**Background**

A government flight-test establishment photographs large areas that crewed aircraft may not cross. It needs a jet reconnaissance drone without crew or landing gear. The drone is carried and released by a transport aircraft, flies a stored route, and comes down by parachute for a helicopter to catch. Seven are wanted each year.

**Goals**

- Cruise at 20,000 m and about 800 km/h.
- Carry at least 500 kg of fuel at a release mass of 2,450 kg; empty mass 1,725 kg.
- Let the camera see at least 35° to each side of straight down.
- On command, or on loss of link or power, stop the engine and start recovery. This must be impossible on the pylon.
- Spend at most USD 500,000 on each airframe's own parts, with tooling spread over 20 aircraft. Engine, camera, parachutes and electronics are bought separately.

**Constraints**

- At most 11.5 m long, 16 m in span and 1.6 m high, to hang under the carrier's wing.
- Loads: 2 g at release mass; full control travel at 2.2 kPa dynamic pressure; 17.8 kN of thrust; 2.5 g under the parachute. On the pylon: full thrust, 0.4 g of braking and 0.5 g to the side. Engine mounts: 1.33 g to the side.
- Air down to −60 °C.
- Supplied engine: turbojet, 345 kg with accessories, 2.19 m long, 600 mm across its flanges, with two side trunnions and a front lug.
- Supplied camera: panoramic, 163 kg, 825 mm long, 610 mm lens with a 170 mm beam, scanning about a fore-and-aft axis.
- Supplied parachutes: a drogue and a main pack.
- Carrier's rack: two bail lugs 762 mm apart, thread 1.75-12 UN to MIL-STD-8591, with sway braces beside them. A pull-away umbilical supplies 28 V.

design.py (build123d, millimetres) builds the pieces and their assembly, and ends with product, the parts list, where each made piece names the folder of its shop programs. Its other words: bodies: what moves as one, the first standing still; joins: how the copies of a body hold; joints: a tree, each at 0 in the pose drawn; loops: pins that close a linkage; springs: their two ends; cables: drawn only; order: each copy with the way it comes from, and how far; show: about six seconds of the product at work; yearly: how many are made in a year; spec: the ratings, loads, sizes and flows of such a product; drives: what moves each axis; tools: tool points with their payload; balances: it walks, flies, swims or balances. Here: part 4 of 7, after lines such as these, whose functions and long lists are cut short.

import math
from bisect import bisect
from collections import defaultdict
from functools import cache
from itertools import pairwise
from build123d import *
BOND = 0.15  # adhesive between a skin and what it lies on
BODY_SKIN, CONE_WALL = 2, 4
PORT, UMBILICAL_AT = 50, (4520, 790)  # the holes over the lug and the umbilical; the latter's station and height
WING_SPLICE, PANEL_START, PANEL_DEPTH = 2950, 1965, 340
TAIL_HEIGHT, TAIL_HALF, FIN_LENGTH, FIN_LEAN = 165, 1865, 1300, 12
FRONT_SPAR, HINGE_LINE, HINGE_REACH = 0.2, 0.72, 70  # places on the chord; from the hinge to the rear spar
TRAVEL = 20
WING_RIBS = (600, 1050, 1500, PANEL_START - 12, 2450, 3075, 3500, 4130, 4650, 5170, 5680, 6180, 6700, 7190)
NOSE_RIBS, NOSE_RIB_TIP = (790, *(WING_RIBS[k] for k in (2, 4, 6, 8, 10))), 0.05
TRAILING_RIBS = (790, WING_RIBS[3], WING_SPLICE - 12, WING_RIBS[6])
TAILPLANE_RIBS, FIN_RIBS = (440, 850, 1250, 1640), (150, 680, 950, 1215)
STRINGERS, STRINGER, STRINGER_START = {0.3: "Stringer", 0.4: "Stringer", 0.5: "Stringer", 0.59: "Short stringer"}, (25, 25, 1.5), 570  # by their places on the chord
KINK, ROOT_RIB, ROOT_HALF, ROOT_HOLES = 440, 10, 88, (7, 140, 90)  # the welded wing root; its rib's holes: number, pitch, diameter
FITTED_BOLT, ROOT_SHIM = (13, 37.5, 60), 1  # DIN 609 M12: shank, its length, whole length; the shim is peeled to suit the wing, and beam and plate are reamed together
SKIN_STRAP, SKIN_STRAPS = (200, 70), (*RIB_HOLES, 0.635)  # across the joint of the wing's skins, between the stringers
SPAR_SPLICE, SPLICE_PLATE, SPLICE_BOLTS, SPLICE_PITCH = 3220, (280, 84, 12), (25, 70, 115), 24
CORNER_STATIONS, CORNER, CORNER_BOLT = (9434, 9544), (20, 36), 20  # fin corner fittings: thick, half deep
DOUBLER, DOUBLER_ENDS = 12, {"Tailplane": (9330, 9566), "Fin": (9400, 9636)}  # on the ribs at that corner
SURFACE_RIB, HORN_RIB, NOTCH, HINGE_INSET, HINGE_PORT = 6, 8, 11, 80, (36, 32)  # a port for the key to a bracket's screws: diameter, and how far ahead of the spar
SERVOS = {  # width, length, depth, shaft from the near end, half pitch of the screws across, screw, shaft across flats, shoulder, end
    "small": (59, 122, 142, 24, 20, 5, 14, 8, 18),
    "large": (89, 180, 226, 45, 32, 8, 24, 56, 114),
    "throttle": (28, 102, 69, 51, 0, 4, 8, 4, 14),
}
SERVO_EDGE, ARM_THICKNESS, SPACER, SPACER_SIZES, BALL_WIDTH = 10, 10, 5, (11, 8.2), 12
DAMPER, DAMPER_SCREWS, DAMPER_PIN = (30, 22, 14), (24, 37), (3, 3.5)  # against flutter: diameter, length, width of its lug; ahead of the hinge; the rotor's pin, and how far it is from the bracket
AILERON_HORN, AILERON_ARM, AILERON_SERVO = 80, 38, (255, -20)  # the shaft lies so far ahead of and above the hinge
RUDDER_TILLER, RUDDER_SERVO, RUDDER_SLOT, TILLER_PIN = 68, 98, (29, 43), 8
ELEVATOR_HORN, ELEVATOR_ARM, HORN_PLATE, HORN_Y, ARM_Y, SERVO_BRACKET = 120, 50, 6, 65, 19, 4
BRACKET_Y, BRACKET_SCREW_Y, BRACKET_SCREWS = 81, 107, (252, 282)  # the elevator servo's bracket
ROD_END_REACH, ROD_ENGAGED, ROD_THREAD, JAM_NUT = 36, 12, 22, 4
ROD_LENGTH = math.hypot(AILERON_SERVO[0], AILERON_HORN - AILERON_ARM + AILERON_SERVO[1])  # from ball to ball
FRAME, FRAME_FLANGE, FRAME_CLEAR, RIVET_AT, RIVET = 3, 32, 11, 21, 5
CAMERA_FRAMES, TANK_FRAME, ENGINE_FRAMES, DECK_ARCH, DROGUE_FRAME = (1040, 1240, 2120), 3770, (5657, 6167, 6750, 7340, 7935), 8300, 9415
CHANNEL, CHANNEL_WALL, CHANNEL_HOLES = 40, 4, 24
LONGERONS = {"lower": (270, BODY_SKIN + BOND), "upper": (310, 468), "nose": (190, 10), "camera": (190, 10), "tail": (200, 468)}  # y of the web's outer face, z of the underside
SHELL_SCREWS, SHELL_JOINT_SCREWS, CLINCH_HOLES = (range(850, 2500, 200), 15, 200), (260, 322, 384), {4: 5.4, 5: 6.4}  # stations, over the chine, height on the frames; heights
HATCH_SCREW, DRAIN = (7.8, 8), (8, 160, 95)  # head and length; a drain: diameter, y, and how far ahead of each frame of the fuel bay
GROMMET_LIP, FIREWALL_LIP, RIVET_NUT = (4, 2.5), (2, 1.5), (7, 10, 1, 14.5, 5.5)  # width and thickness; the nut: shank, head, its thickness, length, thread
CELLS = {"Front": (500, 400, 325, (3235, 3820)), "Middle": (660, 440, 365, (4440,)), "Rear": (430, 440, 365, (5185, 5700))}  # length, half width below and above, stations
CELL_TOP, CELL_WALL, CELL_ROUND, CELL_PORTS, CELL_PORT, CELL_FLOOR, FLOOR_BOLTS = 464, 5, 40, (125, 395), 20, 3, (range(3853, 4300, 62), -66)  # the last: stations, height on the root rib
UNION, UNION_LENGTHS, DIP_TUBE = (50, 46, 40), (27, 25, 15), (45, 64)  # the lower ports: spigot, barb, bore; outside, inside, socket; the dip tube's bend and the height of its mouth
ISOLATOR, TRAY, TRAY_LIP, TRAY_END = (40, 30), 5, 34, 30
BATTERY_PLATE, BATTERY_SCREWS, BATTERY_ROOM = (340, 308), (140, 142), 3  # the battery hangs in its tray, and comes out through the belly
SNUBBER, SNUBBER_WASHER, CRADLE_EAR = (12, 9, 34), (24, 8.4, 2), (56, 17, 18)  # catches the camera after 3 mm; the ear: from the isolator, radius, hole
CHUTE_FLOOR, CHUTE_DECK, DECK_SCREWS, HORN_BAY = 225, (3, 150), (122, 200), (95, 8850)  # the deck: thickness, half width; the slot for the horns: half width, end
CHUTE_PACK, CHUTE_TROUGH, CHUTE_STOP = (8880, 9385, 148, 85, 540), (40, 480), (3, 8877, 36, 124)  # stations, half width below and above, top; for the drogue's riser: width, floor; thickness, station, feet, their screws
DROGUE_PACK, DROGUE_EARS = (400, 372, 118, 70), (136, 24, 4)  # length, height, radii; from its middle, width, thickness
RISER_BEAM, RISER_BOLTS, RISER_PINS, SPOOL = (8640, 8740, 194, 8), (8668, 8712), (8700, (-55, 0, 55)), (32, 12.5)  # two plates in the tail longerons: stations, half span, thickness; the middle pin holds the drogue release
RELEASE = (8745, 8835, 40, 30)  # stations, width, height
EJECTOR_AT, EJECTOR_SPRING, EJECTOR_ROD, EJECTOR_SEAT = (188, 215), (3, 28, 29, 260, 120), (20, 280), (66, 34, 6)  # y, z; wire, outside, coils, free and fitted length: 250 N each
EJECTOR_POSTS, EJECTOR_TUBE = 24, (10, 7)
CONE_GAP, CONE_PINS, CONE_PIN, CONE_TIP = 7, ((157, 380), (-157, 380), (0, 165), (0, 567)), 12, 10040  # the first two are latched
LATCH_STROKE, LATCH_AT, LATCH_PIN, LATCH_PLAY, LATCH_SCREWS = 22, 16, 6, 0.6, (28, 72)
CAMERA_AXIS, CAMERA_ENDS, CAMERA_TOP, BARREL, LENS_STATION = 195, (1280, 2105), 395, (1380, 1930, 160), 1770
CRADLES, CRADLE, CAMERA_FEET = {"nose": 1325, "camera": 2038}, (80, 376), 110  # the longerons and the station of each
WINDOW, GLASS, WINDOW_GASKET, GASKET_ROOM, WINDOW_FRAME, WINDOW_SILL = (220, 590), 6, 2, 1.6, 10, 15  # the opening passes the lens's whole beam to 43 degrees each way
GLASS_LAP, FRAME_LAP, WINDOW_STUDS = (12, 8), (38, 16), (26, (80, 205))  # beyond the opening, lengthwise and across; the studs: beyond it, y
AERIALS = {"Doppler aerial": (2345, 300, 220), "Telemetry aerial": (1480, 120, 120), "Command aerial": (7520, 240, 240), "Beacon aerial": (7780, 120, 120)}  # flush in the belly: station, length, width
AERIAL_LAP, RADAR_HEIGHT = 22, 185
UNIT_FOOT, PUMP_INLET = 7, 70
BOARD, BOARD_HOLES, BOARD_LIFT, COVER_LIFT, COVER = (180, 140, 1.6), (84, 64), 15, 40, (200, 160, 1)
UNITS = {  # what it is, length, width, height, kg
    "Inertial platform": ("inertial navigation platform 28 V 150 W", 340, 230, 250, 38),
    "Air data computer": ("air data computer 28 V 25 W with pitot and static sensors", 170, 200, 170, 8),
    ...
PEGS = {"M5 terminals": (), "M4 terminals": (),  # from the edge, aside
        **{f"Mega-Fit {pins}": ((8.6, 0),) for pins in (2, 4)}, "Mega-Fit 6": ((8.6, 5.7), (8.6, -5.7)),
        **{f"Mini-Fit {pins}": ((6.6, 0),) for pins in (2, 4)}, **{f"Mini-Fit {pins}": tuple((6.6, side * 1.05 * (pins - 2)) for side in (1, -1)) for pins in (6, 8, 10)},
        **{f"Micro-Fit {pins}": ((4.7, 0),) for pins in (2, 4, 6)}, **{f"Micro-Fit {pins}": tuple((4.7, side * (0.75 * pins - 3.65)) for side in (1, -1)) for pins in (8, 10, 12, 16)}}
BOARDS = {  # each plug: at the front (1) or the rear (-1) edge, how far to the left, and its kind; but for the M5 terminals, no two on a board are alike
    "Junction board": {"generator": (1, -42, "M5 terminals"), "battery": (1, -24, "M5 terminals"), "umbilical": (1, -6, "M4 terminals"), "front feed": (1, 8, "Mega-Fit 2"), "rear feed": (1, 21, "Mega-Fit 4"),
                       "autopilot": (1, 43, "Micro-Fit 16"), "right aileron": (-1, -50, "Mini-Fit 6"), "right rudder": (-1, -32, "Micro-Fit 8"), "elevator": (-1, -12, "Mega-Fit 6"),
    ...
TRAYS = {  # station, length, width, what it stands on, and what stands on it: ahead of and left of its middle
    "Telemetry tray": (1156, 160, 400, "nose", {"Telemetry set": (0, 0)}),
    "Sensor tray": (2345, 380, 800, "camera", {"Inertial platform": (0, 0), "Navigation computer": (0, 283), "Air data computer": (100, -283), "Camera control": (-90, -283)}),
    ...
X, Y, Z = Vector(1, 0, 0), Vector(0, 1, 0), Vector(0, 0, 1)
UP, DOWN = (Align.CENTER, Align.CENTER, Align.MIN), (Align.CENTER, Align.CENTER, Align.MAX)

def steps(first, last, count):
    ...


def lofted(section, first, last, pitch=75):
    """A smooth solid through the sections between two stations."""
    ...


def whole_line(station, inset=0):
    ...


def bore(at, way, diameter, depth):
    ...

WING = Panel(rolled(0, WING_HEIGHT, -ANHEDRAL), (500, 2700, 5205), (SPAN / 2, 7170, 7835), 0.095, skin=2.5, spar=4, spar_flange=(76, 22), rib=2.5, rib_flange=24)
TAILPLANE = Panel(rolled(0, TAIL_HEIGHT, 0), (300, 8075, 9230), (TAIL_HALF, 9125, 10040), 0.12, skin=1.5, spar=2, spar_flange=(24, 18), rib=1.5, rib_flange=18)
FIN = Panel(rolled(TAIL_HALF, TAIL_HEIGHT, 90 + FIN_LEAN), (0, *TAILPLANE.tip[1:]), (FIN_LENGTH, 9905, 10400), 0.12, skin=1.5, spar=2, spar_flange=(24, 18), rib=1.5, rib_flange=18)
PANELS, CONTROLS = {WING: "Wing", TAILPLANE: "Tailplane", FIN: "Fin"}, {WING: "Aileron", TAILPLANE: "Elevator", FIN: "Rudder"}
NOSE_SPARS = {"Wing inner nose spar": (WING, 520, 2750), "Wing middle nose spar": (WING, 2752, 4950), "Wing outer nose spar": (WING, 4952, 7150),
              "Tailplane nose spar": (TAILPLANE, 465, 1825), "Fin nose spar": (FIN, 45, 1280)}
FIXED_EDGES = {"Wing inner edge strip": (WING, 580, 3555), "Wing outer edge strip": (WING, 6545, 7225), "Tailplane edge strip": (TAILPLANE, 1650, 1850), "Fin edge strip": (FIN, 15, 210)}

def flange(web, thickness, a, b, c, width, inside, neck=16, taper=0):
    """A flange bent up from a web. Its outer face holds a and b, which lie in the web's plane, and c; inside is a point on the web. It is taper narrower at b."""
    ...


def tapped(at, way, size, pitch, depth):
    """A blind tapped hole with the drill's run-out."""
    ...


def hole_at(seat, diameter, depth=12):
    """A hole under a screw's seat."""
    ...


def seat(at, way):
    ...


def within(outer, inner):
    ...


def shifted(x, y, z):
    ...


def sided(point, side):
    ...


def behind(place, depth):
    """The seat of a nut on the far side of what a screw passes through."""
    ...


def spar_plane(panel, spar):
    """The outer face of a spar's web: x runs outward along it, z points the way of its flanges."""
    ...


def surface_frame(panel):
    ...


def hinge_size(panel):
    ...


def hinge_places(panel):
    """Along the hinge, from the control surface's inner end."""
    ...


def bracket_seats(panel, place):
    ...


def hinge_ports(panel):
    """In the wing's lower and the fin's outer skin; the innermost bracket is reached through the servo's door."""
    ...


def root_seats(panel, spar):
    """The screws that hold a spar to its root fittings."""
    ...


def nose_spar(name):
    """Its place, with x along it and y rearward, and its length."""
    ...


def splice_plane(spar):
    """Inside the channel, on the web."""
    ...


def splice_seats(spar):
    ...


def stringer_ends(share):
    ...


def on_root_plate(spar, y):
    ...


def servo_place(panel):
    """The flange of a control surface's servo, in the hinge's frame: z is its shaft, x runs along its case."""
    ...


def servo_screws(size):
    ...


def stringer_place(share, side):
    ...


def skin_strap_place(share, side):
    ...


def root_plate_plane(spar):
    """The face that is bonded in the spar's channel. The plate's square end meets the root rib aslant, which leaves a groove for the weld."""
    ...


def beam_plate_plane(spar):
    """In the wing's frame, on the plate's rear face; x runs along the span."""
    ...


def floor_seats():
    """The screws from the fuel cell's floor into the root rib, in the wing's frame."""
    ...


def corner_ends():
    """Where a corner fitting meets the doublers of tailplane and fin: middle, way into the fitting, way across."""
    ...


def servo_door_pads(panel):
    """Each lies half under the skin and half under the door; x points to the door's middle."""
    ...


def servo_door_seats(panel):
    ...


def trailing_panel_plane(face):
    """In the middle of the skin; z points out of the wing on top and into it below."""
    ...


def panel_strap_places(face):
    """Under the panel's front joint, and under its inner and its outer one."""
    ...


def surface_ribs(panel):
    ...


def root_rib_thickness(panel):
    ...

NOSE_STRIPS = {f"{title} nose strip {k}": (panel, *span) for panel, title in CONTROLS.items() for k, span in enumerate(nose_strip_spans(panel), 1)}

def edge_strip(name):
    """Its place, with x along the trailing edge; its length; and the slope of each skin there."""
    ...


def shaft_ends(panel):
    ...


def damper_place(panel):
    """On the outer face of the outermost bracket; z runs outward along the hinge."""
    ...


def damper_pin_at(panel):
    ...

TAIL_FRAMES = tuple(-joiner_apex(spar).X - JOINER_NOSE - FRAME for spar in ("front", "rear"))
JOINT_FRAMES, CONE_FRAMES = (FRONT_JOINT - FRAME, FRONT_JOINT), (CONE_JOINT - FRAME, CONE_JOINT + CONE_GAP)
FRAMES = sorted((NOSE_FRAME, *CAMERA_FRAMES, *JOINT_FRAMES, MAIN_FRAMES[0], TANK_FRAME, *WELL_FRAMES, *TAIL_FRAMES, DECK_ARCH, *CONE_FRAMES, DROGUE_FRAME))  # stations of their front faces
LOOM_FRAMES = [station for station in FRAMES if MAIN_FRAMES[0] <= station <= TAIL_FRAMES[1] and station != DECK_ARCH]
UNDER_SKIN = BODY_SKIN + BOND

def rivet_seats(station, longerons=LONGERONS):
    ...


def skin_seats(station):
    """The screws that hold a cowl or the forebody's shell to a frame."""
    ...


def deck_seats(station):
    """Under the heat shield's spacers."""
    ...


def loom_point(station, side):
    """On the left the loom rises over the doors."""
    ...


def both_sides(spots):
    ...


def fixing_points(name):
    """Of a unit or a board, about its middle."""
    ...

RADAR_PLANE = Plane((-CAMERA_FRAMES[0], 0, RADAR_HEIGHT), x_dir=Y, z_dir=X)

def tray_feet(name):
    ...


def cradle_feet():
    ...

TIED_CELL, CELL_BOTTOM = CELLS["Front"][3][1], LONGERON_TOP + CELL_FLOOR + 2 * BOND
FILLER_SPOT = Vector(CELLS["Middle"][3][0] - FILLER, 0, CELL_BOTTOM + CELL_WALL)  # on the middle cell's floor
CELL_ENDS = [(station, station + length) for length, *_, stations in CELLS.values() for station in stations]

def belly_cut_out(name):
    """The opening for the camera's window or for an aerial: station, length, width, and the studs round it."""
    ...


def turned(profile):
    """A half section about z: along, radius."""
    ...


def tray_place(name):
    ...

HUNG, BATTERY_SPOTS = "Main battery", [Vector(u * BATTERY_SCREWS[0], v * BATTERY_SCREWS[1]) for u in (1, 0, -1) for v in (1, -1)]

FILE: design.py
@cache
def make_tray(name):
    station, length, width, _, load = TRAYS[name]
    with BuildPart() as part:
        with BuildSketch():
            Rectangle(length, width - 28)
            with Locations(*((p.X + station, p.Y) for p in tray_feet(name))):
                Circle(9 / 2, mode=Mode.SUBTRACT)
            for unit, spot in load.items():
                if unit == HUNG:
                    RectangleRounded(*(size + 2 * BATTERY_ROOM for size in UNITS[unit][1:3]), 8, mode=Mode.SUBTRACT)
                with Locations(*(p + Vector(spot) for p in (BATTERY_SPOTS if unit == HUNG else fixing_points(unit)))):
                    Circle((CLINCH_HOLES[5] if unit == HUNG else 4.5 if unit in BOARDS else 5) / 2, mode=Mode.SUBTRACT)
        extrude(amount=TRAY)
        for side in (1, -1):
            a = Vector(-length / 2, side * width / 2, 0)
            add(flange(Plane.XY, TRAY, a, a + X * length, a + Z, TRAY_LIP, Vector()))
    return part.part


POTS = ("Fuel pump", "Fuel filter")
PUMP_PORT = Vector(PUMP_INLET, 0, CELL_PORTS[0] - tray_place("Fuel tray").Z - TRAY)


def unit_sockets(name):
    """From front to rear; on the contactor box from left to right."""
    _, length, width, height, _ = UNITS[name]
    if name == "Contactor box":
        return [Vector(0, (1.5 - k) * width / 5, height) for k in range(4)]
    return [Vector((1.5 - k) * (20 if name in POTS else length / 5), 0, height) for k in range(4)]


@cache
def make_unit(name):
    """A case with its lid and sockets, recessed at the corners for the screws; pump and filter are round on a foot."""
    _, length, width, height, _ = UNITS[name]
    with BuildPart() as part:
        with BuildSketch():
            RectangleRounded(length, width, 8)
        extrude(amount=UNIT_FOOT if name in POTS else height - 40)
        with BuildSketch():
            Circle(width / 2 - 4) if name in POTS else RectangleRounded(length - 6, width - 6, 6)
        extrude(amount=height - 14)
        fillet(part.faces().sort_by(Axis.Z)[-1].edges(), 4)
        with Locations(*unit_sockets(name)):
            Cylinder(9, 14, align=DOWN)
        if name == "Fuel pump":
            add(bore(PUMP_PORT, -X, UNION[1], PUMP_INLET))
        with Locations((0, 0, UNIT_FOOT)), GridLocations(length, width, 2, 2):
            Box(46, 46, height, align=UP, mode=Mode.SUBTRACT)
        with Locations(*fixing_points(name)):
            Cylinder(5.5 / 2, UNIT_FOOT, align=UP, mode=Mode.SUBTRACT)
    return part.part


@cache
def make_board(name):
    with BuildPart() as part:
        with BuildSketch():
            Rectangle(*BOARD[:2])
            with GridLocations(*(2 * half for half in BOARD_HOLES), 2, 2):
                Circle(4.3 / 2, mode=Mode.SUBTRACT)
            with Locations(*((end * (BOARD[0] / 2 - back), y + aside) for end, y, kind in BOARDS[name].values() for back, aside in PEGS[kind])):
                Circle(3 / 2, mode=Mode.SUBTRACT)
        extrude(amount=BOARD[2])
    return part.part


@cache
def make_board_cover():
    """Open at both ends for the plugs."""
    length, width, thickness = COVER
    with BuildPart() as part:
        with BuildSketch():
            Rectangle(length, width - 12)
            with GridLocations(*(2 * half for half in BOARD_HOLES), 2, 2):
                Circle(4.5 / 2, mode=Mode.SUBTRACT)
            with GridLocations(20, 0, 7, 1):
                SlotOverall(70, 5, rotation=90, mode=Mode.SUBTRACT)
        extrude(amount=thickness)
        for side in (1, -1):
            a = Vector(-length / 2, side * width / 2, 0)
            add(flange(Plane.XY, thickness, a, a + X * length, a - Z, COVER_LIFT + 10, Vector(), 8))
    return part.part


@cache
def make_standoff(length, stud=0):
    with BuildPart() as part:
        with BuildSketch():
            RegularPolygon(3.5, 6, major_radius=False, rotation=30)
        extrude(amount=length)
        with Locations((0, 0, length)):
            Cylinder(2, 8 if stud else length, align=DOWN, mode=Mode.SUBTRACT)
        if stud:
            Cylinder(2, stud, align=DOWN)
    return part.part


@cache
def make_isolator(layer):
    """Rubber buffer with a stud below and a tapped hole above: 0 its lower plate, 1 the rubber, 2 its upper plate."""
    diameter, height = ISOLATOR
    with BuildPart() as part:
        with Locations((0, 0, (0, 2, height - 2)[layer])):
            Cylinder(diameter / 2 - 0.3 * (layer != 1), height - 4 if layer == 1 else 2, align=UP)
        if layer == 0:
            Cylinder(4, 23, align=DOWN)
        else:
            with Locations((0, 0, height)):
                Cylinder(6.25, 9, align=DOWN, mode=Mode.SUBTRACT if layer == 1 else Mode.ADD)
                Cylinder(4, 8, align=DOWN, mode=Mode.SUBTRACT)
    return part.part


@cache
def make_umbilical_socket():
    """z points into the nacelle."""
    with BuildPart() as part:
        with BuildSketch():
            RectangleRounded(66, 66, 6)
        extrude(amount=4)
        Cylinder(PORT / 2, 50, align=UP)
        Cylinder(PORT / 2 - 3, 25, align=UP, mode=Mode.SUBTRACT)
        with Locations((0, 0, 25)), PolarLocations(12, 7):
            Cylinder(1.5, 14, align=DOWN)
    return part.part


@cache
def make_port_plug(hole):
    with BuildPart() as part:
        Cylinder(hole / 2 + 3, 1, align=UP)
        Cylinder(hole / 2 + 0.3, 5, align=DOWN)
    return part.part


@cache
def make_grommet(hole, panel, size=GROMMET_LIP):
    """The panel reaches down from z = 0."""
    lip, thickness = size
    with BuildPart() as part:
        with Locations((0, 0, thickness / 2), (0, 0, -panel - thickness / 2)):
            Cylinder(hole / 2 + lip, thickness)
        fillet(part.edges().filter_by(GeomType.CIRCLE), 0.4 * thickness)
        Cylinder(hole / 2, panel, align=DOWN)
        Cylinder(hole / 2 - GROMMET_LIP[0], 4 * (panel + thickness), mode=Mode.SUBTRACT)
    return part.part


# ------------------------------------------------------------------ camera, window and aerial
CRADLE_TOP = cradle_feet()[0].Z + ISOLATOR[1] + TRAY
CAMERA_SCREWS = [Vector(-station, side * CAMERA_FEET, CRADLE_TOP) for station in CRADLES.values() for side in (1, -1)]


@cache
def make_cradle():
    with BuildPart() as part:
        with BuildSketch():
            RectangleRounded(*CRADLE, 4)
            with Locations(*((CRADLE_EAR[0] / 2, side * cradle_feet()[0].Y) for side in (1, -1))):
                SlotCenterToCenter(CRADLE_EAR[0], 2 * CRADLE_EAR[1])
                with Locations((CRADLE_EAR[0] / 2, 0)):
                    Circle(CRADLE_EAR[2] / 2, mode=Mode.SUBTRACT)
            with Locations(*((0, side * y) for y in (CAMERA_FEET, cradle_feet()[0].Y) for side in (1, -1))):
                Circle(9 / 2, mode=Mode.SUBTRACT)
        extrude(amount=-TRAY)
    return part.part


CAMERA_PLUG = Vector(70 - CAMERA_ENDS[1], 0, CAMERA_TOP + 24)


@cache
def make_camera_body():
    """Two housings, for the scan drive and for the film, and the spine between them."""
    (first, last), (front, rear, _) = CAMERA_ENDS, BARREL
    with BuildPart() as part:
        for start, end in ((first, front - 0.5), (rear + 0.5, last)):
            with BuildSketch(Plane.YZ.offset(-end)) as sketch:
                with Locations((0, CRADLE_TOP)):
                    Rectangle(300, CAMERA_TOP - CRADLE_TOP, align=(Align.CENTER, Align.MIN))
                fillet(sketch.vertices().group_by(Axis.Y)[-1], 90)
            extrude(amount=end - start)
        with Locations((-(first + last) / 2, 0, CAMERA_TOP)):
            Box(last - first, 100, 30, align=DOWN)
        add(bore(CAMERA_PLUG, -Z, 24, 24))
        add([bore((40 - front, 0, CAMERA_AXIS), -X, 80.1, rear - front + 80)] + [bore(p, Z, 8, 18) for p in CAMERA_SCREWS], mode=Mode.SUBTRACT)
    return part.part


@cache
def make_camera_barrel():
    """The optical bar; its lens looks down."""
    front, rear, radius = BARREL
    with BuildPart() as part:
        add(bore((-front, 0, CAMERA_AXIS), -X, 2 * radius, rear - front))
        chamfer(part.edges().filter_by(GeomType.CIRCLE), 14)
        add(bore((39 - front, 0, CAMERA_AXIS), -X, 80, rear - front + 78))
        add(bore((-LENS_STATION, 0, CAMERA_AXIS - radius), Z, 176, 45), mode=Mode.SUBTRACT)
        with Locations((-LENS_STATION, 0, CAMERA_AXIS - radius + 165)):
            Sphere(140)
    return part.part


def window_pane(lap, opening, thickness):
    with BuildPart() as part:
        with BuildSketch():
            RectangleRounded(WINDOW[0] + 2 * lap[0], WINDOW[1] + 2 * lap[1], 20 + lap[1])
            if opening:
                RectangleRounded(*WINDOW, 20, mode=Mode.SUBTRACT)
        extrude(amount=thickness)
    return part.part


@cache
def make_window_glass():
    return window_pane(GLASS_LAP, False, GLASS)


@cache
def make_window_gasket():
    return window_pane(GLASS_LAP, True, WINDOW_GASKET)


def studs_of(name):
    """About the opening's middle."""
    station, *_, studs = belly_cut_out(name)
    return [p + X * station for p in studs]


@cache
def make_window_frame():
    with BuildPart() as part:
        add(window_pane(FRAME_LAP, True, WINDOW_FRAME))
        add(window_pane([lap + 0.5 for lap in GLASS_LAP], False, GLASS + GASKET_ROOM), mode=Mode.SUBTRACT)
        with Locations(*studs_of("window")):
            Cylinder(4.5 / 2, WINDOW_FRAME, align=UP, mode=Mode.SUBTRACT)
    return part.part


@cache
def make_window_sill():
    """Gives the flat glass a seat where the belly curves up."""
    reach = WINDOW[0] / 2 + FRAME_LAP[0] + 20
    with BuildPart() as part:
        add(window_pane(FRAME_LAP, True, UNDER_SKIN + WINDOW_SILL))
        add(lofted(lambda s: whole_line(s, UNDER_SKIN), LENS_STATION - reach, LENS_STATION + reach).translate(X * LENS_STATION), mode=Mode.INTERSECT)
        with Locations(*studs_of("window")):
            Cylinder(4.5 / 2, UNDER_SKIN + WINDOW_SILL, align=UP, mode=Mode.SUBTRACT)
    return part.part


@cache
def make_aerial(name):
    """Its radome lies flush in the belly."""
    _, length, width = AERIALS[name]
    with BuildPart() as part:
        for lap, height in ((AERIAL_LAP, WINDOW_FRAME), (0, 24), (-0.5, -BODY_SKIN)):
            with BuildSketch():
                RectangleRounded(length + 2 * lap, width + 2 * lap, 20)
            extrude(amount=height)
        with Locations(*studs_of(name)):
            Cylinder(4.5 / 2, WINDOW_FRAME, align=UP, mode=Mode.SUBTRACT)
    return part.part


# ------------------------------------------------------------------ elevator drive and recovery gear
HORN_HUB = TAILPLANE.place.from_local_coords(TAILPLANE.point(HORN_Y, HINGE_LINE))
HORN_BALL = HORN_HUB + Vector(0, -HORN_PLATE - SPACER - BALL_WIDTH / 2, ELEVATOR_HORN)
ARM_BALL_Y = ARM_Y + ARM_THICKNESS + SPACER + BALL_WIDTH / 2
ARM_BALL = Vector(HORN_BALL.X + math.sqrt(ROD_LENGTH ** 2 - (HORN_BALL.Y - ARM_BALL_Y) ** 2), ARM_BALL_Y, HORN_BALL.Z)
ELEVATOR_SERVO = Plane((ARM_BALL.X, BRACKET_Y + SERVO_BRACKET, ARM_BALL.Z - ELEVATOR_ARM), x_dir=X, z_dir=-Y)


@cache
def make_servo_bracket():
    """Spans the two tail frames and carries the elevator's servo, which lifts out of the slot with its arms on."""
    web, front, rear = Plane.XZ.offset(-BRACKET_Y - SERVO_BRACKET), -TAIL_FRAMES[0] - FRAME, -TAIL_FRAMES[1]
    low, high, shaft = BRACKET_SCREWS[0] - 14, BRACKET_SCREWS[1] + 14, ELEVATOR_SERVO.origin
    with BuildPart() as part:
        with BuildSketch(web):
            Polygon((rear + 12, high), (rear + 12, low), (rear + 24, low), (shaft.X - 55, shaft.Z - 75), (shaft.X + 145, shaft.Z - 75), (shaft.X + 240, low), (front - 12, low), (front - 12, high), align=None)
            with Locations((shaft.X, shaft.Z)):
                Circle(20, mode=Mode.SUBTRACT)
                Rectangle(40, high - shaft.Z, align=(Align.CENTER, Align.MIN), mode=Mode.SUBTRACT)
                with Locations(*servo_screws("large")):
                    Circle(9 / 2, mode=Mode.SUBTRACT)
        extrude(amount=SERVO_BRACKET)
        for x in (front, rear):
            a = Vector(x, web.origin.Y, low)
            add(flange(web, SERVO_BRACKET, a, a + Z * (high - low), a + Y, 40, shaft))
        add([bore((front, BRACKET_SCREW_Y, z), -X, 6.6, front - rear) for z in BRACKET_SCREWS], mode=Mode.SUBTRACT)
    return part.part


STOP_SEATS = [seat((CHUTE_STOP[2] - 12 - CHUTE_STOP[1], side * CHUTE_STOP[3], CHUTE_FLOOR + CHUTE_STOP[0]), Z) for side in (1, -1)]


@cache
def make_chute_deck():
    thickness, half = CHUTE_DECK
    web, front, rear = Plane.XY.offset(CHUTE_FLOOR - thickness), -TAIL_FRAMES[1] - FRAME, -CONE_FRAMES[0]
    with BuildPart() as part:
        with BuildSketch(web):
            with Locations(((front + rear) / 2, 0)):
                Rectangle(front - rear - 20, 2 * half)
            with Locations((front, 0)):
                RectangleRounded(2 * (front + HORN_BAY[1]), 2 * HORN_BAY[0], 20, mode=Mode.SUBTRACT)
        extrude(amount=thickness)
        for x, first, last in ((rear, -half, half), (front, -half, -HORN_BAY[0]), (front, HORN_BAY[0], half)):
            a = Vector(x, first, web.origin.Z)
            add(flange(web, thickness, a, a + Y * (last - first), a - Z, 38, Vector((front + rear) / 2, 0, a.Z)))
        add([bore((front, y, z), -X, 6.6, front - rear) for y, z in both_sides([DECK_SCREWS])] + [hole_at(place, 6.6) for place in STOP_SEATS], mode=Mode.SUBTRACT)
    return part.part


RISER_LEVELS = (LONGERONS["tail"][1] + CHANNEL_WALL, LONGERONS["tail"][1] + CHANNEL - CHANNEL_WALL - RISER_BEAM[3])  # the undersides of the beam's plates
RISER_HEIGHT, SPOOL_LENGTH = (sum(RISER_LEVELS) + RISER_BEAM[3]) / 2, RISER_LEVELS[1] - RISER_LEVELS[0] - RISER_BEAM[3]
BEAM_ENDS = [(-station, side * (LONGERONS["tail"][0] - CHANNEL_HOLES)) for station in RISER_BOLTS for side in (1, -1)]
BEAM_PINS = [(-RISER_PINS[0], y) for y in RISER_PINS[1]]


@cache
def make_riser_plate():
    first, last, half, thickness = RISER_BEAM
    with BuildPart() as part:
        with BuildSketch():
            with Locations((-(first + last) / 2, 0)):
                RectangleRounded(last - first, 2 * half, 8)
            with Locations(*BEAM_ENDS, *BEAM_PINS):
                Circle(SPOOL[1] / 2, mode=Mode.SUBTRACT)
        extrude(amount=thickness)
    return part.part


@cache
def make_drogue_release():
    """Its tang lies between the beam's plates; the drogue's riser is locked in its far end."""
    first, last, width, height = RELEASE
    with BuildPart() as part:
        with BuildSketch():
            with Locations((-(RISER_PINS[0] + first) / 2, 0)):
                SlotCenterToCenter(first - RISER_PINS[0], width - 4)
            with Locations(BEAM_PINS[1]):
                Circle(SPOOL[1] / 2, mode=Mode.SUBTRACT)
        extrude(amount=SPOOL_LENGTH / 2, both=True)
        with Locations((-(first + last) / 2, 0)):
            Box(last - first, width, height)
    return part.part


@cache
def make_chute_stop():
    """The front wall of the main pack's bay: it hangs under the riser beam, stands on the deck, and keeps the pack off the elevator's horns."""
    (thickness, station, foot, _), (*_, below, above, _) = CHUTE_STOP, CHUTE_PACK
    web, top, gap = Plane.YZ.offset(-station), RISER_LEVELS[0], HORN_BAY[0] + 5
    inside = Vector(-station, 0, (top + CHUTE_FLOOR) / 2)
    with BuildPart() as part:
        with BuildSketch(web):
            Polygon((-below, CHUTE_FLOOR + 10), (below, CHUTE_FLOOR + 10), (below, CHUTE_FLOOR + 30), (above, top - 30), (above, top - 10), (-above, top - 10), (-above, top - 30), (-below, CHUTE_FLOOR + 30), align=None)
        extrude(amount=thickness)
        for z, first, last, width in ((top, -above, above, station - RISER_PINS[0] + 20), (CHUTE_FLOOR, gap, below, foot), (CHUTE_FLOOR, -below, -gap, foot)):
            a = Vector(-station, first, z)
            add(flange(web, thickness, a, a + Y * (last - first), a + X, width, inside))
        add([bore((x, y, top), -Z, SPOOL[1], thickness) for x, y in BEAM_PINS] + [hole_at(place, 6.6) for place in STOP_SEATS], mode=Mode.SUBTRACT)
    return part.part


@cache
def make_main_pack():
    first, last, below, above, top = CHUTE_PACK
    with BuildPart() as part:
        with BuildSketch(Plane.YZ.offset(-last)):
            Polygon((-below, CHUTE_FLOOR), (below, CHUTE_FLOOR), (above, top), (-above, top), align=None)
        extrude(amount=last - first)
        fillet(part.edges(), 25)
        with Locations((-first, 0, CHUTE_TROUGH[1])):
            Box(last - first, CHUTE_TROUGH[0], top, align=(Align.MAX, Align.CENTER, Align.MIN), mode=Mode.SUBTRACT)
    return part.part


@cache
def make_drogue_pack():
    """z runs aft from the ring round its mouth; x runs up."""
    (length, _, wide, narrow), (reach, width, thickness) = DROGUE_PACK, DROGUE_EARS
    with BuildPart() as part:
        Cone(wide, narrow, length, align=UP)
        fillet(part.edges().filter_by(GeomType.CIRCLE).sort_by(Axis.Z)[-1], 15)
        with BuildSketch():
            Circle(wide)
            SlotCenterToCenter(2 * reach, width)
            with GridLocations(2 * reach, 0, 2, 1):
                Circle(5.5 / 2, mode=Mode.SUBTRACT)
        extrude(amount=-thickness)
    return part.part


EJECTOR_POST = EJECTOR_SPRING[4] - CONE_GAP - FRAME


@cache
def make_ejector_seat():
    """The spring bears on it, and the rod slides through it."""
    with BuildPart() as part:
        with BuildSketch():
            RectangleRounded(*EJECTOR_SEAT[:2], 8)
            Circle(EJECTOR_ROD[0] / 2 + 0.5, mode=Mode.SUBTRACT)
            with GridLocations(2 * EJECTOR_POSTS, 0, 2, 1):
                Circle(3, mode=Mode.SUBTRACT)
        extrude(amount=EJECTOR_SEAT[2])
    return part.part


@cache
def make_ejector_rod():
    """Keeps its spring straight, and guides the cone until the spring has run out."""
    diameter, length = EJECTOR_ROD
    with BuildPart() as part:
        Cylinder(diameter / 2, length, align=UP)
        add(tapped(Vector(), Z, 8, 1.25, 16), mode=Mode.SUBTRACT)
    return part.part


GUIDE_PROFILE = [(-14, 0), (-14, 3.2), (-13.2, 4), (0, 4), (0, 9), (CONE_GAP - 0.1, 9), (CONE_GAP - 0.1, CONE_PIN / 2), (36, CONE_PIN / 2), (42, 4), (42, 0)]
LATCH_HOLE = CONE_GAP + FRAME + LATCH_AT


@cache
def make_guide_pin():
    """z runs forward from the cone's ring; the latch goes through the cross hole."""
    with BuildPart() as part:
        add(turned(GUIDE_PROFILE))
        add(bore((-CONE_PIN, 0, LATCH_HOLE), X, LATCH_PIN + LATCH_PLAY, 2 * CONE_PIN), mode=Mode.SUBTRACT)
    return part.part


@cache
def make_latch_case():
    """A pin puller: x lies along the pin, z runs forward from the frame."""
    with BuildPart() as part:
        with Locations((sum(LATCH_SCREWS) / 2, 0, 0)):
            Box(72, 30, 30, align=UP)
        fillet(part.edges().filter_by(Axis.X), 4)
        add([bore((0, 0, LATCH_AT), X, LATCH_PIN + 0.1, 30), bore((24, 0, LATCH_AT), X, 10.1, LATCH_STROKE + 10)] + [bore((x, 0, 0), Z, 5, 9) for x in LATCH_SCREWS], mode=Mode.SUBTRACT)
    return part.part


@cache
def make_latch_pin():
    with BuildPart() as part:
        add([bore((-8, 0, LATCH_AT), X, LATCH_PIN, 32), bore((24, 0, LATCH_AT), X, 10, 10)])
    return part.part


# ------------------------------------------------------------------ standard fasteners
HEXAGON_HEADS = {8: (13, 5.3), 12: (18, 7.5), 16: (24, 10)}  # ISO 4017: across flats, height
KEYS = {4: 3, 5: 4, 6: 5, 8: 6, 10: 8, 12: 10}  # ISO 4762
CAP_HEADS, ROUND_HEADS = {4: 7, 5: 8.5, 6: 10, 8: 13, 10: 16, 12: 18}, {4: 7.6, 5: 9.5, 6: 10.5, 8: 14}


@cache
def make_screw(standard, size, length):
    """ISO 4017, ISO 4762 or ISO 7380."""
    with BuildPart() as part:
        add(turned([(0, 0), (0, size / 2), (0.5 - length, size / 2), (-length, size / 2 - 0.5), (-length, 0)]))
        if standard == "ISO4017":
            with BuildSketch():
                RegularPolygon(HEXAGON_HEADS[size][0] / 2, 6, major_radius=False)
            extrude(amount=HEXAGON_HEADS[size][1])
        else:
            radius, height = (CAP_HEADS[size] / 2, size) if standard == "ISO4762" else (ROUND_HEADS[size] / 2, 0.55 * size)
            if standard == "ISO4762":
                Cylinder(radius, height, align=UP)
            else:
                add(turned([(0, 0), (0, radius), *((z * height, r * radius) for z, r in ((0.15, 1), (0.7, 0.75), (1, 0.42))), (height, 0)]))
            with BuildSketch(Plane.XY.offset(height)):
                RegularPolygon((KEYS[size] if standard == "ISO4762" else 0.6 * size) / 2, 6, major_radius=False)
            extrude(amount=-0.55 * height, mode=Mode.SUBTRACT)
    return part.part


@cache
def make_hatch_screw():
    head, length = HATCH_SCREW
    with BuildPart() as part:
        add(turned([(0, 0), (0, head / 2), (2.8 - head / 2, 2.8), (2.8 - head / 2, 2.5), (0.5 - length, 2.5), (-length, 2), (-length, 0)]))
        with BuildSketch():
            RegularPolygon(1.5, 6, major_radius=False)
        extrude(amount=-2, mode=Mode.SUBTRACT)
    return part.part


@cache
def make_fitted_bolt():
    """DIN 609"""
    shank, plain, length = FITTED_BOLT
    with BuildPart() as part:
        Cylinder(shank / 2, plain, align=DOWN)
        Cylinder(6, length, align=DOWN)
        with BuildSketch():
            RegularPolygon(HEXAGON_HEADS[12][0] / 2, 6, major_radius=False)
        extrude(amount=HEXAGON_HEADS[12][1])
    return part.part


@cache
def make_lock_nut(size):
    """ISO 10511"""
    flats, hexagon, height = {4: (7, 3.2, 5), 6: (10, 5.2, 7), 8: (13, 6.8, 9.2), 12: (18, 10.8, 14.4)}[size]
    with BuildPart() as part:
        with BuildSketch():
            RegularPolygon(flats / 2, 6, major_radius=False)
        extrude(amount=hexagon)
        Cylinder(0.46 * flats, height, align=UP)
        Cylinder(size / 2, height, align=UP, mode=Mode.SUBTRACT)
    return part.part


@cache
def make_nut(size, height):
    """ISO 4035"""
    with BuildPart() as part:
        with BuildSketch():
            RegularPolygon(HEXAGON_HEADS[size][0] / 2, 6, major_radius=False)
            Circle(size / 2, mode=Mode.SUBTRACT)
        extrude(amount=height)
    return part.part


@cache
def make_rivet():
    grip = FRAME + CHANNEL_WALL
    with BuildPart() as part:
        head = [(3, 0), (2.25, 2.5), (0, 4.4), (0, RIVET / 2)]
        add(turned([*head, *((-grip - z, r) for z, r in reversed(head))]))
    return part.part


@cache
def make_clinch_nut(size):
    with BuildPart() as part:
        Cylinder({4: 7.9, 5: 8.7}[size] / 2, 2, align=UP)
        Cylinder(CLINCH_HOLES[size] / 2, 0.9, align=DOWN)
        Cylinder(size / 2, 4, mode=Mode.SUBTRACT)
    return part.part


@cache
def make_rivet_nut():
    """M5."""
    shank, head, thickness, length, thread = RIVET_NUT
    with BuildPart() as part:
        add(turned([(thickness, 2.8), (thickness, head / 2), (0, head / 2), (0, shank / 2), (-length, shank / 2), (-length, 2.5), (thread - length, 2.5), (thread - length, 2.8)]))
    return part.part


@cache
def make_spring_pin(diameter, length):
    """ISO 8752; it runs down from z = 0."""
    wall = 0.2 * diameter
    with BuildPart() as part:
        with Locations((0, 0, -length / 2)):
            Cylinder(diameter / 2, length)
            chamfer(part.edges().filter_by(GeomType.CIRCLE), wall, wall / 2)
            Cylinder(diameter / 2 - wall, length, mode=Mode.SUBTRACT)
        with Locations((0, -diameter / 2, -length / 2)):
            Box(0.12 * diameter, diameter, length, mode=Mode.SUBTRACT)
    return part.part


@cache
def make_dowel(diameter, length):
    with BuildPart() as part:
        Cylinder(diameter / 2, length, align=UP)
        chamfer(part.edges().filter_by(GeomType.CIRCLE), diameter / 10)
    return part.part


# ------------------------------------------------------------------ where each copy lies, and the order in which they are fitted
PLACES, BODIES, JOINS, JOINTS, LOOPS, DRIVES, SPRINGS = defaultdict(list), defaultdict(list, airframe=[]), [], [], [], [], []
SIDES, FACES = {1: "Left", -1: "Right"}, {1: "upper", -1: "lower"}


def listed(vector):
    return [round(value, 4) for value in vector]


def join(how, copy, *others):
    JOINS.extend([copy, other, how] for other in others)


class Bench:
    """A list of steps. Places and ways are given for the left side, in the bench's frame; on the right side they are mirrored."""

    def __init__(self, frame=Plane.XY, side=1, body="airframe", steps=None):
        self.frame, self.side, self.body, self.steps = frame, side, body, [] if steps is None else steps

    def at(self, frame=Plane.XY, side=None, body=None):
        """The same steps, seen from another frame."""
        return Bench(within(self.frame, frame), side or self.side, body or self.body, self.steps)

    def aside(self, frame=Plane.XY, body=None):
        return Bench(within(self.frame, frame), self.side, body or self.body)

    def point(self, point):
        return sided(self.frame.from_local_coords(Vector(point)), self.side)

    def way(self, way):
        return (self.point(way) - self.point((0, 0, 0))).normalized()

    def lay(self, name, place=Plane.XY, flip="y", body=None):
        """A copy on the right side is turned over about an axis of its own, so that it lies as the left one's mirror image."""
        x, z = self.way(place.x_dir), self.way(place.z_dir)
        turned_over = self.side < 0 and flip
        PLACES[name].append(Plane(self.point(place.origin), x_dir=-x if turned_over == "x" else x, z_dir=-z if turned_over == "z" else z).location)
        copy = f"{name}-{len(PLACES[name])}"
        BODIES[body or self.body].append(copy)
        return copy

    def fit(self, copies, way=Z, travel=2000, then=()):
        """then: further moves, on from the first."""
        moves = {"path": [listed(self.way(move) * move.length) for move in (way.normalized() * travel, *then)]} if then else {"from": listed(self.way(way)), "travel": travel}
        self.steps.append({"put": list(copies), **(moves if self.steps else {})})

    def put(self, name, place=Plane.XY, way=Z, travel=2000, flip="y", body=None, then=()):
        copy = self.lay(name, place, flip, body)
        self.fit([copy], way, travel, then)
        return copy

    def screw(self, name, seats, travel=60, body=None, then=()):
        by_way = defaultdict(list)
        for place in seats:
            by_way[tuple(listed(place.z_dir))].append(self.lay(name, place, body=body))
        for way, copies in by_way.items():
            self.fit(copies, Vector(way), travel, then)

    def take(self, group, name, way=Z, travel=2000, then=()):
        """What was built aside; a lone piece needs no group."""
        if len(group.steps) > 1:
            self.steps.append({"group": name, "steps": group.steps})
        self.fit([f"@{name}"] if len(group.steps) > 1 else group.steps[0]["put"], way, travel, then)

    def hinge(self, name, on, moves, place, reach=None, kind="hinge"):
        JOINTS.append({"name": name, "type": kind, "on": on, "moves": moves, "at": listed(self.point(place.origin)), "axis": listed(self.way(place.z_dir) * self.side), **({"range": [-reach, reach]} if reach else {})})


SERVO_RATINGS = {"small": (40, 68, 120), "large": (249, 282, 35), "throttle": (6, 11, 150)}  # rated and peak N m, degrees a second
STROKES = {WING: 46, TAILPLANE: 45, FIN: 35, "throttle": 51.5}  # of the servos: each gives its surface the full travel


def fit_servo(bench, size, place, body, way, stroke, turn=0, flange=0):
    """Case and shaft, and the screws through what the flange lies on."""
    title = {"small": "Surface", "large": "Elevator", "throttle": "Throttle"}[size]
    rated, peak, speed = SERVO_RATINGS[size]
    copies = [bench.lay(f"{title} servo", place), bench.at(place).lay(f"{title} servo shaft", arm_place(0, turn), body=body)]
    bench.fit(copies, way, 400)
    if flange:
        bench.at(place).screw("Cap screw M5x12" if size == "small" else "Cap screw M8x20", [shifted(x, y, flange) for x, y in servo_screws(size)])
    bench.hinge(body, "airframe", body, place, stroke)
    DRIVES.append({"joint": body, "by": copies, "rated": rated, "peak": peak, "speed": speed, "brake": False})


def arm_place(height, turn=0):
    return Plane((0, 0, height), x_dir=X.rotate(Axis.Z, turn), z_dir=Z)


def lock_arm(bench, size):
    bench.put("Shaft washer", shifted(0, 0, SERVOS[size][8]), travel=30)
    bench.screw("Button screw M6x12", [shifted(0, 0, SERVOS[size][8] + 1.5)], 30)


def fit_pushrod(bench, name, arm, surface, arm_ball, horn_ball, horn, way, kind, then=()):
    """The balls' planes have z along their bolts, away from the arm and from the horn."""
    rod, along = bench.aside(body=name), (horn_ball.origin - arm_ball.origin).normalized()
    rod.put("Pushrod", Plane((arm_ball.origin + horn_ball.origin) / 2, z_dir=along))
    for ball, out, body in ((arm_ball, -along, arm), (horn_ball, along, surface)):
        rod.screw("Jam nut M8", [seat(ball.origin - out * (ROD_END_REACH + JAM_NUT), out)])
        rod.fit([rod.lay("Rod end", Plane(ball.origin, x_dir=Y.cross(out), z_dir=out)), rod.lay("Rod end ball", Plane(ball.origin, x_dir=X, z_dir=Z), body=body)], out, 60)
    for ball, body in ((arm_ball, arm), (horn_ball, surface)):
        bench.put("Link spacer", ball.offset(-BALL_WIDTH / 2 - SPACER), way, 300, body=body)
    bench.take(rod, name, way, 40 if then else 300, then)
    bench.screw("Cap screw M8x25", [arm_ball.offset(BALL_WIDTH / 2)], 26, arm, [Z * 600])
    bench.screw("Cap screw M8x35", [horn_ball.offset(BALL_WIDTH / 2)], 40, surface)
    bench.screw("Lock nut M8", [seat(horn_ball.origin - horn_ball.z_dir * (BALL_WIDTH / 2 + SPACER + horn), -horn_ball.z_dir)], 15, surface)
    bench.hinge(name, arm, name, seat(arm_ball.origin, along if kind == "ball" else Y), kind=kind)
    JOINTS[-1]["range"] = {"tilt": [-60, 60], "lean": [-60, 60], "turn": [-10, 10]} if kind == "ball" else [-60, 60]
    LOOPS.append({"between": [name, surface], "at": listed(bench.point(horn_ball.origin)), "axis": listed(bench.way(Y)), **({"type": "ball"} if kind == "ball" else {})})


def fit_control_surface(bench, panel):
    """Ribs and hinge brackets are threaded on the tube and skinned; then the whole is screwed to the rear spar."""
    title, size, frame = CONTROLS[panel], hinge_size(panel), surface_frame(panel)
    body = f"{SIDES[bench.side]} {title}".lower()
    group = bench.aside(frame, body)
    tube, ribs = group.put(f"{title} tube", flip="z"), []
    if panel is TAILPLANE:
        horn = Plane(frame.location.inverse() * Location(TAILPLANE.point(HORN_Y, HINGE_LINE) - Y * (HORN_PLATE / 2)))
        join("weld", tube, group.put("Elevator horn", horn, -Y, 100))
    on_tube = [(root_rib_thickness(panel) / 2, f"{title} root rib"), *((y, f"{title} rib {k}") for k, y in enumerate(surface_ribs(panel), 1)), *((y, None) for y in hinge_places(panel))]
    for y, name in sorted(item for item in on_tube if item[0] < shaft_ends(panel)[1]):
        if name:
            ribs.append(group.put(name, shifted(0, y, 0), Y, 3400, "y" if "root" in name else "z"))
            join("glue", ribs[-1], tube)
        else:
            bracket = group.aside(Plane((0, y, 0), x_dir=X, z_dir=Y), "airframe")
            eye = bracket.put(f"Hinge bracket {size}")
            ring, ball = bracket.lay(f"Bearing ring {size}"), bracket.lay(f"Bearing ball {size}", body=body)
            bracket.fit([ring, ball], Z, 40)
            join("press", ring, eye)
            join("glue", ball, tube)
            group.take(bracket, f"{eye} with its bearing", Y, 3400)
    damper = group.at(damper_place(panel), body="airframe")
    damper.fit([damper.lay(f"Damper {size}"), damper.lay(f"Damper rotor {size}", body=body)], Z, 60)
    damper.screw("Cap screw M4x30", [shifted(x, 0, DAMPER[1]) for x in DAMPER_SCREWS], 40)
    join("press", group.put(f"Damper pin {size}", shifted(0, damper_pin_at(panel), size / 2), Z, 100), tube)
    if panel is TAILPLANE:
        join("press", group.put("Cross pin", shifted(0, root_rib_thickness(panel) / 2, 30), Z, 100), ribs[0])
    if panel is FIN:
        join("press", group.put("Tiller pin", seat((RUDDER_TILLER, HORN_RIB, 0), -Y), -Y, 60), ribs[0])
    cover, down = group.aside(), Z * -bench.side
    skins = [cover.put(f"{title} upper skin", flip="z")]
    ribs += [cover.put(name, way=down, travel=200, flip="z") for name, (owner, *_) in NOSE_STRIPS.items() if owner is panel]
    group.take(cover, f"{body}'s upper cover", -down, 200)
    ribs += [group.put(name, shifted(0, y, 0), down, 200, "z") for y, name in on_tube if y > shaft_ends(panel)[1]]
    ribs.append(group.put(f"{title} edge strip", edge_strip(f"{title} edge strip")[0], down, 200, "z"))
    skins.append(group.put(f"{title} lower skin", Plane.XY, down, 200, "z"))
    for skin in skins:
        join("glue", skin, *ribs)
    bench.take(group, body, -frame.x_dir, 700)
    bench.screw("Cap screw M6x16", [place for y in hinge_places(panel) for place in bracket_seats(panel, y)], 30)
    bench.hinge(body, "airframe", body, seat(frame.origin, frame.y_dir), TRAVEL)
    return body


def fit_ribs(bench, panel, places, spars=None):
    """Spars and the ribs between them; spars: those that are there already, by whether they lie beyond the splice."""
    title = PANELS[panel]
    spars = spars or {False: [bench.put(f"{title} {spar} spar", flip="z") for spar in ("front", "rear")]}
    ribs = [bench.lay(f"{title} rib {k}", flip="z") for k in range(1, len(places) + 1)]
    bench.fit(ribs, Z, 300)
    for copy, y in zip(ribs, places):
        join("glue", copy, *spars[y > SPAR_SPLICE][:1 if panel is FIN and copy == ribs[0] else 2])
    return spars[False], ribs


def skin_name(name, face, side):
    return f"{SIDES[side]} {name.lower()} {('inner', 'outer')[face < 0] if name == 'Fin' else FACES[face]} skin"


def fit_pads(bench, skin, pads):
    """Bonded inside a skin, round the opening for a door."""
    for pad in pads:
        join("glue", bench.put("Door pad", pad, -pad.z_dir, 30), skin)


def fit_servo_door(bench, panel):
    bench.put(f"{SIDES[bench.side]} {CONTROLS[panel].lower()} servo door", way=-Z, travel=100)
    bench.screw("Button screw M5x8", servo_door_seats(panel), 30)
    for place in hinge_ports(panel):
        join("press", bench.put("Hinge port plug", place.offset(0.03), place.z_dir, 30), skin_name("Outer wing" if panel is WING else "Fin", -1, bench.side) + "-1")


def fit_edges(bench, panel, way):
    """The nose spars and the edge strips, laid in the first skin."""
    spars = [bench.put(name, nose_spar(name)[0], way, 300, "z") for name, (owner, *_) in NOSE_SPARS.items() if owner is panel]
    return spars + [bench.put(name, edge_strip(name)[0], way, 300, "z") for name, (owner, *_) in FIXED_EDGES.items() if owner is panel]

def build_wing(side):
    wing, frame, title = Bench(WING.place, side), surface_frame(WING), SIDES[side]
    root, plates = wing.aside(), {}
    rib = root.put("Wing root rib", shifted(0, KINK + ROOT_RIB / 2, 0))
    for spar in ("front", "rear"):
        plates[spar] = root.put(f"{spar.title()} root plate", root_plate_plane(spar), Y, 100)
        join("weld", rib, plates[spar], root.put("Beam plate", beam_plate_plane(spar), -Y, 100))  # preheated and TIG-welded; then hardened and tempered as one in a fixture, not plate by plate
    wing.take(root, f"{title} wing root")
    spars = {False: [wing.put(f"Wing inner {spar} spar", way=X * way, travel=100, flip="z", then=[Z * 400]) for spar, way in (("front", -1), ("rear", 1))]}
    spars[True] = [wing.put(f"Wing outer {spar} spar", flip="z") for spar in ("front", "rear")]
    for spar, copy in zip(("front", "rear"), spars[False]):
        join("glue", copy, plates[spar])
        wing.screw("Cap screw M12x16", root_seats(WING, spar))
        wing.put("Splice plate", splice_plane(spar), spar_plane(WING, spar).z_dir, 100)
        wing.screw("Cap screw M8x16", splice_seats(spar))
    _, ribs = fit_ribs(wing, WING, WING_RIBS, spars)
    inner, outer = ribs[:5], ribs[5:]
    for which, (spar, kind, places) in enumerate((("front", "Nose", NOSE_RIBS), ("rear", "Trailing", TRAILING_RIBS))):
        for k, y in enumerate(places, 1):
            copy = wing.put(f"{kind} rib {k}", way=spar_plane(WING, spar).z_dir, travel=500, flip="z")
            (inner if y < WING_SPLICE else outer).append(copy)
            join("glue", copy, plates[spar] if on_root_plate(spar, y) else spars[y > SPAR_SPLICE][which])
    drive, arm = wing.aside(), f"{title} aileron servo".lower()
    outer.append(drive.put(f"{title} aileron servo rib"))
    join("glue", outer[-1], spars[True][1])
    fit_servo(drive.at(frame), "small", servo_place(WING), arm, Y, STROKES[WING], 90, WING.rib)
    shaft = drive.at(within(frame, servo_place(WING)), body=arm)
    shaft.put("Aileron arm", arm_place(SERVOS["small"][7], 90), travel=30)
    lock_arm(shaft, "small")
    wing.take(drive, f"{arm} on its rib", Z, 300)
    aileron, edges = fit_control_surface(wing, WING), None
    for face in (-1, 1):
        cover = wing.aside()
        skins = [cover.put(skin_name(name, face, side), way=Y, travel=100) for name in ("Inner wing", "Outer wing")]
        for share, name in STRINGERS.items():
            crossed = [copy for copy, y in zip(ribs, WING_RIBS) if y < stringer_ends(share)[1].Y]
            join("glue", cover.put(name, stringer_place(share, face), Z * -face, 200, "z"), *skins, *crossed)
        straps = [cover.put(name, place, Z * -face, 200, "z") for name, place in zip(("Panel front strap", "Panel side strap", "Panel side strap"), panel_strap_places(face))]
        for strap, skin in zip(straps, (skins[0], *skins)):
            join("glue", strap, skin)
        for share in SKIN_STRAPS:
            join("glue", cover.put("Wing skin strap", skin_strap_place(share, face), Z * -face, 200, "z"), *skins)
        fit_pads(cover, skins[1], servo_door_pads(WING) * (face < 0))
        wing.take(cover, f"{title} wing's {FACES[face]} cover", Z * face, 400)
        panel = wing.put("Trailing edge panel", trailing_panel_plane(face), Z * face, 200, "z")
        edges = edges or fit_edges(wing, WING, Z)
        join("glue", skins[0], *spars[False], *inner, *edges[:2], edges[3])
        join("glue", skins[1], *spars[False], *spars[True], *outer, *edges[1:])
        join("glue", panel, *inner[-2:], *straps, edges[3])
        if face < 0:
            y = HORN_RIB + SPACER + BALL_WIDTH / 2
            fit_pushrod(wing.at(frame), f"{aileron} link", arm, aileron, seat((AILERON_SERVO[0], y, AILERON_SERVO[1] - AILERON_ARM), -Y), seat((0, y, -AILERON_HORN), Y), HORN_RIB, -Z, "hinge")
            fit_servo_door(wing, WING)
    join("glue", wing.put("Wing tip cap", way=Y, travel=100, flip="z"), *(f"{skin_name('Outer wing', face, side)}-1" for face in (1, -1)))
    return wing


def build_tail(side):
    tail, title = Bench(TAILPLANE.place, side), SIDES[side]
    spars, ribs = fit_ribs(tail, TAILPLANE, TAILPLANE_RIBS)
    ribs.append(tail.put("Tailplane doubler", way=Y, travel=20, flip="z", then=[Z * 300]))
    join("glue", *ribs[-2:])
    level = tail.at(shifted(0, 0, -TAIL_HEIGHT))
    level.fit([level.lay("Corner fitting", shifted(-station, 0, 0), "x") for station in CORNER_STATIONS], Y, 400)
    corner_seats = [[seat(p - X * station + across * (z * CORNER_BOLT) - into * (FIN.rib + BOND + DOUBLER), -into) for station in CORNER_STATIONS for z in (1, -1)] for p, into, across in corner_ends()]
    level.screw("Cap screw M8x30", corner_seats[0], 31, then=[X * 60 - Y * 30, Z * 300])
    fit_control_surface(tail, TAILPLANE)
    upper = tail.put(skin_name("Tailplane", 1, side), way=Vector(0, -0.3, 1), travel=500)
    ribs += fit_edges(tail, TAILPLANE, -Z)
    for skin in (upper, tail.put(skin_name("Tailplane", -1, side), way=-Z, travel=500)):
        join("glue", skin, *spars, *ribs)
    fin, frame, arm = level.aside(FIN.place), surface_frame(FIN), f"{title} rudder servo".lower()
    spars, ribs = fit_ribs(fin, FIN, FIN_RIBS)
    ribs.append(fin.put("Fin doubler", way=Z, travel=300, flip="z"))
    join("glue", ribs[0], ribs[-1])
    drive = fin.aside()
    ribs.append(drive.put("Rudder servo rib", flip="z"))
    join("glue", ribs[-1], spars[0])
    fit_servo(drive.at(frame), "small", servo_place(FIN), arm, -Y, STROKES[FIN], 180, FIN.rib)
    shaft = drive.at(within(frame, servo_place(FIN)), body=arm)
    shaft.put("Rudder arm", arm_place(SERVOS["small"][7], 180), travel=30)
    lock_arm(shaft, "small")
    rudder = fit_control_surface(fin, FIN)
    fin.take(drive, f"{arm} on its rib", -frame.y_dir, 14, then=[Z * 200])
    LOOPS.append({"between": [arm, rudder], "type": "slot", "at": listed(fin.point(frame.from_local_coords((RUDDER_TILLER, -9, 0)))), "axis": listed(fin.way(frame.y_dir)), "along": listed(fin.way(frame.x_dir))})
    level.take(fin, f"{title} fin", FIN.place.y_dir, 300)
    level.screw("Cap screw M8x30", corner_seats[1], 32)
    fin = level.at(FIN.place)
    cover = fin.aside()
    skins = [fin.put(skin_name("Fin", 1, side), way=Vector(0, 1.4, 1), travel=300), cover.put(skin_name("Fin", -1, side))]
    ribs += fit_edges(fin, FIN, -Z)
    fit_pads(cover, skins[1], servo_door_pads(FIN))
    fin.take(cover, f"{title} fin's outer cover", -Z, 300)
    fit_servo_door(fin, FIN)
    for skin in skins:
        join("glue", skin, *spars, *ribs)
    join("glue", fin.put("Fin tip cap", way=Y, travel=100, flip="z"), *skins)
    return tail


def frame_name(station):
    return f"Frame {FRAMES.index(station) + 1}"


def frame_copies(stations):
    return [f"{frame_name(station)}-1" for station in stations]


def fit_longerons(bench, name, way, travel):
    y, z = LONGERONS[name]
    copies = [bench.at(side=side).lay(f"{name.title()} longeron", shifted(0, y, z + CHANNEL / 2), "z") for side in (1, -1)]
    bench.fit(copies, way, travel)
    return copies


def rivet(bench, longeron, stations):
    bench.screw("Rivet", [place for station in stations for place in rivet_seats(station, [longeron])], 20)


def bolt(bench, name, seats, grip, travel=32, then=(), nut_then=(), nut_travel=20):
    bench.screw(name, seats, travel, then=then)
    bench.screw("Lock nut " + name.split()[-1].split("x")[0], [behind(place, grip) for place in seats], nut_travel, then=nut_then)


def clinch(bench, copy, seats, depth, size=5):
    """Nuts pressed into a sheet from behind, so deep under the screws' seats."""
    for place in seats:
        join("press", bench.put(f"Clinch nut M{size}", behind(place, depth), -place.z_dir, 10), copy)


def fit_frame(bench, station, way=Z):
    """With its clinch nuts and grommets."""
    frame, name = bench.aside(), frame_name(station)
    copy = frame.put(name)
    clinch(frame, copy, skin_seats(station) + deck_seats(station), UNDER_SKIN + FRAME + 0.06)
    if station == CAMERA_FRAMES[0]:
        clinch(frame, copy, [within(RADAR_PLANE, shifted(*p)) for p in fixing_points("Doppler radar")], FRAME)
    if station in LOOM_FRAMES:
        frame.screw("Loom grommet", [seat(loom_point(station, side), X) for side in (1, -1)], 20)
    bench.take(frame, f"fitted {name.lower()}", way)


def fit_isolators(bench, feet):
    for foot in feet:
        bench.fit([bench.lay(f"Isolator {layer}", shifted(*foot)) for layer in ("base", "rubber", "top")], Z, 100)
    bench.screw("Lock nut M8", [behind(shifted(*foot), CHANNEL_WALL) for foot in feet], 20)


def set_on_isolators(bench, group, name, feet):
    bench.take(group, name)
    bench.screw("Button screw M8x12", [shifted(*foot + Z * (ISOLATOR[1] + TRAY)) for foot in feet], 30)


def fit_unit(bench, name):
    bench.put(name, travel=300)
    bench.screw("Cap screw M5x12", [shifted(*p + Z * UNIT_FOOT) for p in fixing_points(name)], 30)


def fit_tray(bench, name):
    """Units and boards come off the tray from above, the main battery from below."""
    fit_isolators(bench, tray_feet(name))
    tray = bench.aside(shifted(*tray_place(name)))
    copy = tray.put(name)
    for unit, spot in TRAYS[name][4].items():
        shelf = tray.at(shifted(*spot, TRAY))
        if unit == HUNG:
            seats, battery = [behind(shifted(*p), TRAY) for p in BATTERY_SPOTS], tray.aside()
            clinch(tray, copy, seats, 2 * TRAY)
            battery.put("Battery plate")
            fit_unit(battery, unit)
            tray.take(battery, "battery on its plate", -Z, 300)
            tray.screw("Cap screw M5x12", seats, 30)
            continue
        if unit in UNITS:
            fit_unit(shelf, unit)
            continue
        shelf.screw("Board standoff", [shifted(*p) for p in fixing_points(unit)], 30)
        shelf.screw("Button screw M4x10", [behind(shifted(*p), TRAY) for p in fixing_points(unit)], 30)
        shelf.put(unit, shifted(0, 0, BOARD_LIFT), travel=100)
        shelf.screw("Cover standoff", [shifted(*p + Z * (BOARD_LIFT + BOARD[2])) for p in fixing_points(unit)], 30)
        top = BOARD_LIFT + BOARD[2] + COVER_LIFT
        shelf.put("Board cover", shifted(0, 0, top), travel=100)
        shelf.screw("Button screw M4x6", [shifted(*p + Z * (top + COVER[2])) for p in fixing_points(unit)], 30)
    set_on_isolators(bench, tray, f"loaded {name.lower()}", tray_feet(name))


def fit_cells(jig, longerons):
    for name, (length, *_, stations) in CELLS.items():
        for station in stations:
            floor = jig.put("Tied cell floor" if station == TIED_CELL else f"{name} cell floor", shifted(-station, 0, 0))
            join("glue", floor, *longerons)
            for side in (1, -1) if station == TIED_CELL else ():
                jig.at(WING.place, side).screw("Cap screw M8x12", floor_seats(), 30)
            cell = jig.aside(shifted(-station, 0, 0))
            copy = cell.put(f"{name} fuel cell")
            for x, way in ((0, X), (-length, -X)):
                lower, upper = (Plane((x, 0, z), x_dir=Z, z_dir=way) for z in CELL_PORTS)
                join("weld", cell.put("Port plug" if station - x == CELL_ENDS[-1][1] else "Hose nipple", upper, way, 40), copy)  # spin-welded
                kind = {CELL_ENDS[0][0]: "Union plug", CELL_ENDS[-1][0]: "Flap valve"}.get(station - x, "Tank union")
                union = cell.put(kind, lower, way, 40)
                join("weld", union, copy)
                if kind != "Union plug":
                    join("press", cell.put("Dip tube", lower, -way, length / 2 - UNION_LENGTHS[1] - DIP_TUBE[0] / 2, then=[Z * 600]), union)
            if name == "Middle":
                cell.put("Filler grommet", shifted(*FILLER_SPOT), -Z, 20)
            join("weld", cell.put("Hand hole cover", shifted(-length / 2, 0, CELL_TOP), Z, 40), copy)
            jig.take(cell, f"{copy} with its fittings", *(-X, 12, [Z * 2000]) * (station == TIED_CELL))
            join("glue", copy, floor)  # bedded in polysulphide
